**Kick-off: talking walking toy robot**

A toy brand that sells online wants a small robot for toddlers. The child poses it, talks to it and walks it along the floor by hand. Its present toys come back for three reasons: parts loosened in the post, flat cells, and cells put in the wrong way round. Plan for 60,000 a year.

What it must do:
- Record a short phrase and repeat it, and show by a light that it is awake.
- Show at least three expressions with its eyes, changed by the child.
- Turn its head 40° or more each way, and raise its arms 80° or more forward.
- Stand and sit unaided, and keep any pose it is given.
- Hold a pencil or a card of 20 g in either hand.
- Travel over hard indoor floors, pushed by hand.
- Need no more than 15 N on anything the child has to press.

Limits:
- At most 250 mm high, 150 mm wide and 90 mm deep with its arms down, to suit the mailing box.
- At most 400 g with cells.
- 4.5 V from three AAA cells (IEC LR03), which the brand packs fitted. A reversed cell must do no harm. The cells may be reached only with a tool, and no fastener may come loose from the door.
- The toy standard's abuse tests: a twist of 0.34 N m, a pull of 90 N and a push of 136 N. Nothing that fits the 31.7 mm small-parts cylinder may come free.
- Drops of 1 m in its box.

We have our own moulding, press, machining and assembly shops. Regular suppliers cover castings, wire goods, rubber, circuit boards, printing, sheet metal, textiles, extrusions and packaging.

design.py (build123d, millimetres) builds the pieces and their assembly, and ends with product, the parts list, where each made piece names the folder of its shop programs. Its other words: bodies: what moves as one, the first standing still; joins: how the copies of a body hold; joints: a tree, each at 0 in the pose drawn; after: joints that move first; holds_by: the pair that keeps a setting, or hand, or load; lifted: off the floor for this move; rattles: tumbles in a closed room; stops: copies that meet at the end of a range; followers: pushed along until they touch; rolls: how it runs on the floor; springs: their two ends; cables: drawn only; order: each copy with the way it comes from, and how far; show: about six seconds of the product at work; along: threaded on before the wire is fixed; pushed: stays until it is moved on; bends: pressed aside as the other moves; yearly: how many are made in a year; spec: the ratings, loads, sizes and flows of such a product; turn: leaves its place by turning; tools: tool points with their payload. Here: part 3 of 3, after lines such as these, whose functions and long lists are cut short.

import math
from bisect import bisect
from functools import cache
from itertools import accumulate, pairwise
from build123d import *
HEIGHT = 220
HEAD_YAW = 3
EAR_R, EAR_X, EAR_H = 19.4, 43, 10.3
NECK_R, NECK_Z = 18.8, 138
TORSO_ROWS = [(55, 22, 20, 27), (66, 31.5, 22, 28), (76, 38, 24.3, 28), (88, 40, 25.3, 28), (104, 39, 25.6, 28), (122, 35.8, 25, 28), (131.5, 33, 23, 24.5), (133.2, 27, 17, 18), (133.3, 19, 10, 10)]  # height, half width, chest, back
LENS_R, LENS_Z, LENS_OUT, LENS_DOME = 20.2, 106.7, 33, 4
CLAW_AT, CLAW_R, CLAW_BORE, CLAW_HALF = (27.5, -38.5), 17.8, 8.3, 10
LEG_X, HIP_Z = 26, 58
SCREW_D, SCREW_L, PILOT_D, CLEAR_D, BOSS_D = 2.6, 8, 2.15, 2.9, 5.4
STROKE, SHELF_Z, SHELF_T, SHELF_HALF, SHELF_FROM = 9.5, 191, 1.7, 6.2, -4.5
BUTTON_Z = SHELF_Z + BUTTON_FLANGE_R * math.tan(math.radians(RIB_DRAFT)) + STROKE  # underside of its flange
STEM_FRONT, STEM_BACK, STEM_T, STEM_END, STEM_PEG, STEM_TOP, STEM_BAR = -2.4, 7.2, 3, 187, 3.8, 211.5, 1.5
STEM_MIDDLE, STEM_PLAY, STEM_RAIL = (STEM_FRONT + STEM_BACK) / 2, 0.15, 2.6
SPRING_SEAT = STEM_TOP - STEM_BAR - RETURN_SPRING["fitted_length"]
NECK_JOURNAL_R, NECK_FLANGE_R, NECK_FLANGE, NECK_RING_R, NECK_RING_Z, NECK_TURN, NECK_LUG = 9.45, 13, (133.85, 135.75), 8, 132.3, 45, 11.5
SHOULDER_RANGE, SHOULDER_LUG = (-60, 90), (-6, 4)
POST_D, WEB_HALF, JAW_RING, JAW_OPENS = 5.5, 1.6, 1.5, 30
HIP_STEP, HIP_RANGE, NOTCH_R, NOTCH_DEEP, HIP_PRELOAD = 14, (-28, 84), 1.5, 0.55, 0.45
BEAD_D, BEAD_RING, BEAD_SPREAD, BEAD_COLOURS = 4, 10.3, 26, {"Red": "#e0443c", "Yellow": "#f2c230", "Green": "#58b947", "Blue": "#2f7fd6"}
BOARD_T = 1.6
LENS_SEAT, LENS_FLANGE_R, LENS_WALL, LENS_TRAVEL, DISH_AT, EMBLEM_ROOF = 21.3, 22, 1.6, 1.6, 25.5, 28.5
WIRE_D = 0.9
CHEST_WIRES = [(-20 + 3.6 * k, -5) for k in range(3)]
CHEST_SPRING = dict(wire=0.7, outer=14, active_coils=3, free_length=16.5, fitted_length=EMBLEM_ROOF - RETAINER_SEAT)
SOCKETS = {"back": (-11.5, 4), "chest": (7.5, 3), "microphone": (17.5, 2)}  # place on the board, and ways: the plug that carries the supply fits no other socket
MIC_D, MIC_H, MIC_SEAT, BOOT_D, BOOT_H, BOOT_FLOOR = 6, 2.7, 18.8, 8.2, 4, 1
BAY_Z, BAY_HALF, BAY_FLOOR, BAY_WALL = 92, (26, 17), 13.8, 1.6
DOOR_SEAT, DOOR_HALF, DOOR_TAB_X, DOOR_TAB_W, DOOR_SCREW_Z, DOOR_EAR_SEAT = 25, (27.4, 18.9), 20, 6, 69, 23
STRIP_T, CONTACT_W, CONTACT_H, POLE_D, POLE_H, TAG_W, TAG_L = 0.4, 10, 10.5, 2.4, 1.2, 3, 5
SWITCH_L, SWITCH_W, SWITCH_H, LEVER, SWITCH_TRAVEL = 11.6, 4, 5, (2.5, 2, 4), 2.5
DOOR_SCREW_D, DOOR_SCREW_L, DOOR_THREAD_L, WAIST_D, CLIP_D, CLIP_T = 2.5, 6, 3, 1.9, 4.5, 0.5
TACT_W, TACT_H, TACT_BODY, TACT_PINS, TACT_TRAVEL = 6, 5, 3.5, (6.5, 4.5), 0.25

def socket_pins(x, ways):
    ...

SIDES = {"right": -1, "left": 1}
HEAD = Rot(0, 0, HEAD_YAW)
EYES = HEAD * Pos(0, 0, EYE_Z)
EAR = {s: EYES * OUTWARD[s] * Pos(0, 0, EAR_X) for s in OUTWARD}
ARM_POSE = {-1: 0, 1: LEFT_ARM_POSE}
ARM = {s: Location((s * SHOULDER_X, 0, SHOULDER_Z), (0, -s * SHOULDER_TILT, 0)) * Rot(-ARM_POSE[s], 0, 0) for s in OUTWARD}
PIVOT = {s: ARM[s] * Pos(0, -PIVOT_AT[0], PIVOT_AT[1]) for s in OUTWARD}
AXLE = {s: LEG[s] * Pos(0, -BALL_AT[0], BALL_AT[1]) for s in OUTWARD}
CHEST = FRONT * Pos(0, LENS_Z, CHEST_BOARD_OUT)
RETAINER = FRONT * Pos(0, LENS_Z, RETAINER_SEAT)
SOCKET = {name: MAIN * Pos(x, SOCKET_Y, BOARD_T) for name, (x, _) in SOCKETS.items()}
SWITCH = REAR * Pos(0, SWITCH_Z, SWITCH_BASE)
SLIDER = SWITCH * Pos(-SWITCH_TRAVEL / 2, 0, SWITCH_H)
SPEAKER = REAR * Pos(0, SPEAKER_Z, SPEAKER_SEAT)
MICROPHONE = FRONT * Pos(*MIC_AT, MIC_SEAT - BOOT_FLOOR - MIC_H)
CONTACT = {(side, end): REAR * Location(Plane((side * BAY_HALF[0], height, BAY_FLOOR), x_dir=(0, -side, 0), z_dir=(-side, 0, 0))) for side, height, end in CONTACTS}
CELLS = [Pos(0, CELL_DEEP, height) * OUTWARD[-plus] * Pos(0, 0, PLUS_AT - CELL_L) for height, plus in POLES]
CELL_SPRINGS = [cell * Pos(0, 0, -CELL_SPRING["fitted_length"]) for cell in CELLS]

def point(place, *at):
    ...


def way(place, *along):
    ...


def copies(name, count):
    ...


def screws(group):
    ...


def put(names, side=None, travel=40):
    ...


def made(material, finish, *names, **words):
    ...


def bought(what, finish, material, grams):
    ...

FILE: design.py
def wire(colour, *stations):
    return {"d": WIRE_D, "finish": f"{colour} plastic", "through": [["torso", list(at), list(heading)] for at, heading in stations]}


def plug_way(name, k):
    """Where a wire enters its plug."""
    return point(SOCKET[name], socket_pins(0, SOCKETS[name][1])[k][0], 0, 8), FORE


def u_turn(start, end, apex):
    """A wire that leaves rearward, turns over and comes forward into its plug."""
    across_to = Vector(end[0]) - Vector(start)
    return (start, AFT), ([start[0] + across_to.X / 2, apex, start[2] + across_to.Z / 2], [across_to.X, 0, across_to.Z]), end


WHITE, GREY, TEAL = "#f4f5f7 plastic", "#8b949a plastic", "#14b3b8 plastic"
FORE, AFT, UP, DOWN = [0, -1, 0], [0, 1, 0], [0, 0, 1], [0, 0, -1]
FACE, NAPE = way(HEAD, *FORE), way(HEAD, *AFT)
LIMBS = [(side, side.title(), s, 1 if s < 0 else 2) for side, s in SIDES.items()]  # name, title, sign and number of each side
ALL_BEADS = [bead for colour in BEAD_COLOURS for bead in copies(f"{colour} bead", 3)]
ALL_SOCKETS, ALL_PLUGS = ([f"{ways} way {part}-1" for ways in ("Two", "Three", "Four")] for part in ("socket", "plug"))
SPRUNG = ["End contact-1", "Bridge contact-2", "Bridge contact-1"]  # the plate under each cell's spring
WHEELS = {"right": "Roller", "left": "Ball"}
TAG = {side: point(CONTACT[side, True], 0, 1.5 - TAG_L, STRIP_T + WIRE_D / 2) for side in (-1, 1)}
SWITCH_PIN = [point(SWITCH, x, 0.2 + WIRE_D / 2, -2.9) for x in (2.5, 0)]

product = {
    "name": "Talking toy robot",
    "yearly": 60000,
    "pieces": {
        **made("ABS", WHITE, "Torso front", "Battery door", "Head rear", "Emblem backing", "Lens retainer", "Speaker clamp", "Switch clamp", "Switch cap"),
        **made("ABS", WHITE, "Head front", "Torso rear", set=True),
        **made("ABS", GREY, "Visor", "Ear", "Right leg outer", "Right leg inner", "Left leg outer", "Left leg inner"),
        **made("ABS", TEAL, "Head button", "Ratchet drum", "Keyed drum", "Right arm outer", "Right arm inner", "Left arm outer", "Left arm inner", "Jaw"),
        **made("PC", "#748f91 clear", "Chest lens"),
        **made("PC", "clear", "Ball cup", "Ball cap"),
        **{f"Roller {half}": {"folder": f"ball_{half}", "material": "PC", "finish": WHITE} for half in ("cup", "cap")},  # from the ball's moulds
        **made("acetal (POM)", WHITE, "Ear hub"),
        **made("acetal (POM)", WHITE, "Plunger", flexible=True),  # only its thin pawl bends; stem, bar and horn are stiff
        **made("acetal (POM)", WHITE, "Drum detent", "Hip detent", flexible=True),
        **made("steel DC01", "nickel", "Bridge contact", "End contact"),
        **made("spring steel", "nickel", "Cell spring"),
        **made("stainless steel 304", "stainless steel", "Return spring", "Chest spring"),
        **made("FR4", "green plastic", "Main board", "Chest board"),
        "Screw": {"bought": f"TAPPING {SCREW_D}x{SCREW_L}"},
        "Door screw": {**bought("captive screw M2.5 x 6, pan head, cross recess, waisted shank", "zinc steel", "steel", 0.4),
                       "threads": [{"male": True, "d": DOOR_SCREW_D, "pitch": 0.45, "from": [0, 0, DOOR_THREAD_L - DOOR_SCREW_L], "to": [0, 0, -DOOR_SCREW_L]}]},
        "Door nut": {"bought": "ISO4032 M2.5"},
        "Screw retainer": {"bought": f"DIN6799 {WAIST_D}"},
        "Cell": {"bought": "CELL AAA"},
        "Neck ring": {"bought": "ORING 16x2"},
        "Shoulder ring": {"bought": "ORING 9x2"},
        "Jaw ring": {"bought": "ORING 5.5x1.5"},
        "Speaker": bought("loudspeaker 28 mm, film cone, 8 ohm, 0.5 W", "black plastic", "steel", 5.5),
        "Microphone": bought("electret microphone 6 mm with solder pads, -42 dB", "aluminium", "aluminium", 0.25),
        "Microphone boot": bought("rubber holder for a 6 mm electret capsule", "black rubber", "rubber", 0.15),
        "Switch cushion": bought("silicone cord 3 mm, 50 Shore A, cut 11 long", "white rubber", "silicone", 0.09),
        **{f"{colour} bead": {**bought(f"solid plastic bead 4 mm, {colour.lower()}", f"{shade} plastic", "PS", 0.035), "rattles": True} for colour, shade in BEAD_COLOURS.items()},
        "Slide switch": bought("slide switch SS12, SPDT, 0.5 A 50 V", "steel", "steel", 0.51),
        "Switch lever": bought("slide switch SS12, SPDT, 0.5 A 50 V", "black plastic", "acetal (POM)", 0.04),
        "Tact switch": bought("tactile switch 6 x 6 x 5, through-hole, 1.6 N", "black plastic", "PA6", 0.25),
        "Tact button": bought("tactile switch 6 x 6 x 5, through-hole, 1.6 N", "black plastic", "PA6", 0.03),
        "Lamp": bought("yellow LED 3.5 x 2.8 x 1.9, PLCC-2, 20 mA", "white plastic", "PA6", 0.03),
        "Voice chip": bought("voice recording chip with class D output, 4.5 V, SO-28", "black plastic", "FR4", 0.7),
        "Controller": bought("8-bit microcontroller, 4.5 V, SO-8", "black plastic", "FR4", 0.08),
        **{f"{title} eye label": bought(f"self-adhesive film 0.13 mm, printed black, {title.lower()} eyes cut out", "black plastic", "PC", 0.36) for title in ("Left", "Right")},
        "Two way socket": bought("JST PH header B2B-PH-K, 2 way, 2 A", "white plastic", "PA6", 0.12),
        "Three way socket": bought("JST PH header B3B-PH-K, 3 way, 2 A", "white plastic", "PA6", 0.16),
        "Four way socket": bought("JST PH header B4B-PH-K, 4 way, 2 A", "white plastic", "PA6", 0.2),
        "Two way plug": bought("JST PH plug PHR-2, 2 way, 2 A", "white plastic", "PA6", 0.1),
        "Three way plug": bought("JST PH plug PHR-3, 3 way, 2 A", "white plastic", "PA6", 0.14),
        "Four way plug": bought("JST PH plug PHR-4, 4 way, 2 A", "white plastic", "PA6", 0.18),
    },
    "bodies": {
        "torso": ["Torso front-1", "Torso rear-1"],
        "head": ["Head front-1", "Head rear-1", "Visor-1", "Drum detent-1", "Neck ring-1", "Return spring-1", *screws("head")],
        "eyes": ["Ratchet drum-1", "Keyed drum-1", "Left eye label-1", "Right eye label-1"],
        "button": ["Head button-1", "Plunger-1"],
        "lens": ["Chest lens-1", "Emblem backing-1", "Switch cushion-1"],
        "key": ["Tact button-1"],
        "slider": ["Switch lever-1", "Switch cap-1"],
        **{f"{side} ear": [f"Ear-{n}", f"Ear hub-{n}", *screws(f"{side} ear")] for side, _, _, n in LIMBS},
        **{f"{side} arm": [f"{title} arm outer-1", f"{title} arm inner-1", f"Shoulder ring-{n}", f"Jaw ring-{n}", *screws(f"{side} arm")] for side, title, _, n in LIMBS},
        **{f"{side} jaw": [f"Jaw-{n}"] for side, _, _, n in LIMBS},
        **{f"{side} leg": [f"{title} leg outer-1", f"{title} leg inner-1", *screws(f"{side} leg")] for side, title, _, _ in LIMBS},
        "roller": ["Roller cup-1", "Roller cap-1"],
        "ball": ["Ball cup-1", "Ball cap-1", *ALL_BEADS],
    },
    "joins": [
        ["Head front-1", "Visor-1", "stake"], ["Torso rear-1", "Door nut-1", "stake"], ["Keyed drum-1", "Ratchet drum-1", "glue"], ["Left eye label-1", "Ratchet drum-1", "glue"], ["Right eye label-1", "Keyed drum-1", "glue"], ["Emblem backing-1", "Chest lens-1", "glue"],
        ["Plunger-1", "Head button-1", "press"],  # the peg only centres the button: the return spring keeps the plunger home, with 2 N or more
        ["Switch cap-1", "Switch lever-1", "press"],  # its flange is shut in behind the wall
        ["Microphone-1", "Microphone boot-1", "press"], ["Microphone boot-1", "Torso front-1", "press"], ["Switch cushion-1", "Emblem backing-1", "press"],
        ["Drum detent-1", "Head rear-1", "press"], *([contact, "Torso rear-1", "press"] for contact in copies("Bridge contact", 2) + copies("End contact", 2)),  # barbed
        *([spring, plate, "solder"] for spring, plate in zip(copies("Cell spring", 3), SPRUNG)),
        *([part, board, "solder"] for board, parts in (("Chest board-1", ["Tact switch-1", *copies("Lamp", 2)]), ("Main board-1", ["Voice chip-1", "Controller-1", *ALL_SOCKETS])) for part in parts),
        *([plug, socket, "press"] for plug, socket in zip(ALL_PLUGS, ALL_SOCKETS)),  # they hold by their own contacts and friction lock
        *([f"{wheel} cap-1", f"{wheel} cup-1", "weld"] for wheel in WHEELS.values()),  # ultrasonic; drawn before the ridge melts and the seam closes by 0.3
        *([f"{title} leg outer-1", f"{title} leg inner-1", "glue"] for _, title, _, _ in LIMBS),
    ],
    "joints": [
        {"name": "neck", "type": "hinge", "on": "torso", "moves": "head", "at": [0, 0, NECK_Z], "axis": UP, "range": [-NECK_TURN - HEAD_YAW, NECK_TURN - HEAD_YAW], "holds_by": ["Neck ring-1", "Torso front-1"]},
        {"name": "head button", "type": "slide", "on": "head", "moves": "button", "at": [0, 0, BUTTON_Z], "axis": DOWN, "range": [0, STROKE]},
        {"name": "eye drum", "type": "hinge", "on": "head", "moves": "eyes", "at": point(EYES), "axis": way(HEAD, -1, 0, 0), "holds_by": ["Drum detent-1", "Ratchet drum-1"]},
        *({"name": f"{side} ear", "type": "hinge", "on": "head", "moves": f"{side} ear", "at": point(EAR[s]), "axis": way(HEAD, 1, 0, 0)} for side, _, s, _ in LIMBS),
        *({"name": f"{side} shoulder", "type": "hinge", "on": "torso", "moves": f"{side} arm", "at": point(ARM[s]), "axis": way(ARM[s], -1, 0, 0),
           "range": [end - ARM_POSE[s] for end in SHOULDER_RANGE], "holds_by": [f"Shoulder ring-{n}", "Torso front-1"]} for side, _, s, n in LIMBS),
        *({"name": f"{side} claw", "type": "hinge", "on": f"{side} arm", "moves": f"{side} jaw", "at": point(PIVOT[s]), "axis": way(ARM[s], -1, 0, 0),
           "range": [0, JAW_OPENS], "holds_by": [f"Jaw ring-{n}", f"Jaw-{n}"]} for side, _, s, n in LIMBS),
        *({"name": f"{side} hip", "type": "hinge", "on": "torso", "moves": f"{side} leg", "at": [s * LEG_X, 0, HIP_Z], "axis": [-1, 0, 0], "range": list(HIP_RANGE),
           "holds_by": [f"Hip detent-{n}", f"{title} leg inner-1"], "after": {f"{side} shoulder": 80}, "lifted": True} for side, title, s, n in LIMBS),  # the boot would meet a hanging claw
        *({"name": WHEELS[side].lower(), "type": "hinge", "on": f"{side} leg", "moves": WHEELS[side].lower(), "at": point(AXLE[s]), "axis": [1, 0, 0]} for side, _, s, _ in LIMBS),
        {"name": "chest button", "type": "slide", "on": "torso", "moves": "lens", "at": [0, -LENS_SEAT, LENS_Z], "axis": AFT, "range": [0, LENS_TRAVEL]},
        {"name": "chest key", "type": "slide", "on": "torso", "moves": "key", "at": point(CHEST, 0, 0, TACT_H), "axis": AFT, "range": [0, TACT_TRAVEL]},
        {"name": "power switch", "type": "slide", "on": "torso", "moves": "slider", "at": point(SLIDER), "axis": way(SWITCH, 1, 0, 0), "range": [0, SWITCH_TRAVEL], "holds_by": ["Slide switch-1", "Switch lever-1"]},
    ],
    "stops": [
        *({"joint": "neck", "at": end - HEAD_YAW, "between": ["Head front-1", "Torso rear-1"]} for end in (-NECK_TURN, NECK_TURN)),
        *({"joint": "head button", "at": end, "between": ["Head button-1", "Head rear-1"]} for end in (0, STROKE)),
        *({"joint": f"{side} shoulder", "at": end - ARM_POSE[s], "between": [f"{title} arm inner-1", "Torso rear-1"]} for side, title, s, _ in LIMBS for end in SHOULDER_RANGE),
        *({"joint": f"{side} claw", "at": end, "between": [f"Jaw-{n}", f"{title} arm outer-1"]} for side, title, _, n in LIMBS for end in (0, JAW_OPENS)),
        *({"joint": f"{side} hip", "at": end, "between": [f"{title} leg inner-1", "Torso front-1"]} for side, title, _, _ in LIMBS for end in HIP_RANGE),
        {"joint": "chest button", "at": 0, "between": ["Chest lens-1", "Torso front-1"]},
        {"joint": "chest button", "at": LENS_TRAVEL, "between": ["Chest lens-1", "Lens retainer-1"]},
    ],
    "followers": [
        {"joint": "eye drum", "between": ["Ratchet drum-1", "Plunger-1"], "pushed": True},  # the pawl pushes it past the detent's crest, the detent draws it home, and the pawl springs back over the next tooth
        {"joint": "chest key", "between": ["Tact button-1", "Switch cushion-1"], "toward": -1},
    ],
    "bends": [["Drum detent-1", "Ratchet drum-1"], ["Plunger-1", "Ratchet drum-1"], ["Switch cushion-1", "Tact button-1"], *([f"Hip detent-{n}", f"{title} leg inner-1"] for _, title, _, n in LIMBS)],
    "springs": [
        {"copy": "Return spring-1", "from": ["head", point(HEAD, 0, STEM_MIDDLE, SPRING_SEAT)], "to": ["button", point(HEAD, 0, STEM_MIDDLE, STEM_TOP - STEM_BAR)]},
        {"copy": "Chest spring-1", "from": ["torso", point(RETAINER)], "to": ["lens", point(RETAINER, 0, 0, CHEST_SPRING["fitted_length"])]},
        *({"copy": name, "from": ["torso", point(spring)], "to": ["torso", point(cell)]} for name, spring, cell in zip(copies("Cell spring", 3), CELL_SPRINGS, CELLS)),
    ],
    "rolls": {"along": FORE, "wheels": [["roller", "Roller cup-1"], ["ball", "Ball cup-1"]]},
    "tools": [{"on": f"{title} arm outer-1", "at": point(ARM[s], 0, -CLAW_AT[0], CLAW_AT[1]), "payload_kg": 0.02} for _, title, s, _ in LIMBS],

    # One rail: 4.5 V from three AAA cells, 0.15 A in speech and 0.4 A at its peaks (the voice chip's volume is capped at the speaker's 0.5 W), through the slide switch to the four-way plug, a reverse-battery MOSFET and a 0.75 A resettable fuse.
    # Speaker: two wires, across the voice chip's class D bridge. Microphone: two wires to its bias network, which draws only while it records, and to the chip's amplifier.
    # Chest board: three wires, for the rail, its push switch (a controller input) and its lamps (22 mA, a transistor). No wire crosses a joint.
    # The four wires from the back share one plug and are about 120 mm long: the back lies beside the nest while they are plugged in and the limbs are laid in, and their slack is folded in as it closes
    "cables": [
        wire("red", (TAG[1], DOWN), ((-19, 9.5, 87), (1, 0, -1)), ((-7, 9.5, 80), (1, 0, -0.7)), ((-2.5, 10, 72), (0, 0.3, -1)), (SWITCH_PIN[0], DOWN)),
        wire("red", (SWITCH_PIN[1], UP), ((0.5, 9, 72), (0, -0.5, 1)), ((-8, 5, 78), (-1, -0.2, 0)), ((-20, 3, 78), (-1, 0, 0)), ((-24.5, 3, 82.5), UP), ((-20, 3, 87), (1, 0, 0)), ((0, 3, 85.5), (1, 0, 0)),
             ((20, 3, 85.5), (1, 0, 0)), ((26, 5, 90), (0, 0.3, 1)), ((20, 6.5, 94), (-1, 0, 0)), plug_way("back", 0)),
        wire("black", (TAG[-1], (-0.7, -1, -0.3)), ((18, -2, 77.5), (-1, 0, 0)), ((-21, -2, 77.5), (-1, 0, 0)), ((-25.5, -2, 82), UP), ((-21, -2, 86.5), (1, 0, 0)), ((-6, -2, 83), (1, 0, 0)), ((9, 1, 80.5), (1, 0.5, 0)),
             ((14, 8.5, 86), (0, 0.3, 1)), plug_way("back", 1)),
        *(wire("yellow", (point(SPEAKER, x, -9, -3.7 - WIRE_D / 2), (-0.3, -1, 0.2)), ((-10, x - 3, 106), (-1, 0, 0.1)), ((-23, x - 3, 114), UP), ((-10, x - 3, 124), (1, 0, 0)), ((10, x - 3, 124), (1, 0, 0)),
               ((23, x - 3, 112), DOWN), ((9.5 + x, 6.5, 97), (-0.2, 0, -1)), plug_way("back", 2 + k)) for k, x in enumerate((1.3, -1.3))),
        *(wire(colour, (point(MICROPHONE, x, 0, -0.2), AFT), *u_turn(point(MICROPHONE, x, 0, MIC_H + BOOT_FLOOR - MIC_SEAT), plug_way("microphone", k), apex)) for k, (colour, x, apex) in enumerate((("white", -1.1, 5.4), ("black", 1.1, 3.3)))),
        *(wire(colour, *u_turn(point(CHEST, *CHEST_WIRES[2 - k], -BOARD_T), plug_way("chest", k), 4.5)) for k, colour in enumerate(("red", "blue", "green"))),
    ],
    "order": [
        {"group": "face", "steps": [put("Head front-1"), put("Visor-1", NAPE)]},
        {"group": "right eye", "steps": [put("Keyed drum-1"), put("Right eye label-1", way(HEAD, 1, 0, 0))]},
        {"group": "drum", "steps": [put("Ratchet drum-1"), put("Left eye label-1", way(HEAD, -1, 0, 0)), put("@right eye", way(HEAD, -1, 0, 0))]},
        {"group": "button", "steps": [put("Plunger-1"), put("Head button-1", UP), put("Return spring-1", DOWN, 50)]},
        *({"group": f"{side} ear", "steps": [put(f"Ear-{n}"), put(f"Ear hub-{n}", way(HEAD, -s, 0, 0)), put(screws(f"{side} ear"), way(HEAD, -s, 0, 0))]} for side, _, s, n in LIMBS),
        {"group": "head", "steps": [put("Head rear-1"), *(put(part, FACE, 60) for part in ("@button", "@drum", "Drum detent-1", "@right ear", "@left ear", "@face")), put(screws("head"), NAPE), put("Neck ring-1", DOWN)]},
        *({"group": f"{side} arm", "steps": [put(f"{title} arm outer-1"), *(put(part, way(ARM[s], -s, 0, 0)) for part in (f"Jaw ring-{n}", f"Jaw-{n}", f"{title} arm inner-1", screws(f"{side} arm"), f"Shoulder ring-{n}"))]} for side, title, s, n in LIMBS),
        {"group": "right wheel", "steps": [put("Roller cup-1"), put("Roller cap-1", [1, 0, 0])]},
        {"group": "left wheel", "steps": [put("Ball cup-1"), put(ALL_BEADS, [-1, 0, 0]), put("Ball cap-1", [-1, 0, 0])]},
        *({"group": f"{side} leg", "steps": [put(f"{title} leg outer-1"), *(put(part, [-s, 0, 0], 50) for part in (f"@{side} wheel", f"{title} leg inner-1", screws(f"{side} leg")))]} for side, title, s, _ in LIMBS),
        {"group": "lens", "steps": [put("Chest lens-1"), put("Emblem backing-1", AFT), put("Switch cushion-1", AFT)]},
        {"group": "chest board", "steps": [put("Chest board-1"), put(["Tact switch-1", "Tact button-1", *copies("Lamp", 2)], FORE)]},
        {"group": "main board", "steps": [put("Main board-1"), put(["Voice chip-1", "Controller-1", *ALL_SOCKETS], AFT)]},
        {"group": "microphone", "steps": [put("Microphone boot-1"), put("Microphone-1", AFT)]},
        {"group": "switch", "steps": [put(["Slide switch-1", "Switch lever-1"]), put("Switch cap-1", AFT)]},
        *({"group": f"contact {k + 1}", "steps": [put(SPRUNG[k]), put(f"Cell spring-{k + 1}", way(cell, 0, 0, 1))]} for k, cell in enumerate(CELLS)),
        {"group": "door", "steps": [put("Battery door-1"), put("Door screw-1", AFT), put("Screw retainer-1", [1, 0, 0])]},
        {"group": "back", "steps": [put("Torso rear-1"), *(put(part, AFT) for part in ("@contact 1", "@contact 2", "@contact 3", "End contact-2")),
                                    *(put(part, FORE) for part in ("Door nut-1", "Speaker-1", "Speaker clamp-1", screws("speaker"), "@switch", "Switch clamp-1", screws("switch")))]},
        put("Torso front-1"),  # face down in a nest, which also carries the head, the arms and the legs level with their bearings until the back is screwed on
        *(put(part, AFT) for part in ("@lens", "Chest spring-1", "Lens retainer-1", screws("retainer"), "@chest board", screws("chest board"), "@microphone", "@main board", screws("main board"))),
        *(put(part, AFT) for part in (ALL_PLUGS, copies("Hip detent", 2))),
        *(put(part, AFT, 80) for part in ("@head", "@right leg", "@left leg")),
        *({**put(f"@{side} arm", AFT, 80), "turn": {"at": point(ARM[s]), "axis": way(ARM[s], -1, 0, 0), "angle": -50}} for side, s in SIDES.items()),
        *(put(part, AFT, 50) for part in ("@back", screws("torso"), copies("Cell", 3))),
        {**put("@door", [0, 0.3, -1], 50), "turn": {"at": [0, max(back for *_, back in TORSO_ROWS), BAY_Z + DOOR_HALF[1]], "axis": [1, 0, 0], "angle": 14}},
    ],
    "show": [
        {"move": {"power switch": SWITCH_TRAVEL, "chest button": LENS_TRAVEL}, "seconds": 0.4},
        {"move": {"chest button": 0, "neck": -30, "right shoulder": 50, "left shoulder": 55}, "light": True, "seconds": 1},
        {"move": {"neck": 25, "right claw": JAW_OPENS, "left claw": JAW_OPENS, "head button": STROKE}, "seconds": 0.9},
        {"move": {"head button": 0}, "seconds": 0.1},
        {"move": {"neck": 0, "right claw": 0, "left claw": 0, "right ear": 180, "left ear": 180}, "seconds": 0.6},
        {"move": {"right shoulder": 80, "left shoulder": 85}, "seconds": 0.4},
        {"move": {"right hip": 4 * HIP_STEP}, "seconds": 0.6},
        {"move": {"right hip": 0}, "seconds": 0.5},
        {"move": {"left hip": 4 * HIP_STEP}, "seconds": 0.6},
        {"move": {"left hip": 0}, "seconds": 0.5},
        {"move": {"roll": 80, "right shoulder": 0, "left shoulder": 0}, "seconds": 1.2},
    ],
    "spec": {
        "size": [133, 72, HEIGHT], "volts": 4.5,
        "grams": 370,
        "loads": [  # the twist, the pull and the push of the toy standard
            *({"joint": joint, "newton_metres": 0.34} for joint in ("neck", "left shoulder", "left claw", "left hip")),
            {"on": "Ear-2", "newtons": 90, "way": way(HEAD, 1, 0, 0), "at": point(EAR[1], 0, 0, EAR_H)},
            {"on": "Chest lens-1", "newtons": 136, "way": AFT, "at": [0, -LENS_OUT, LENS_Z]},
        ],
    },
}
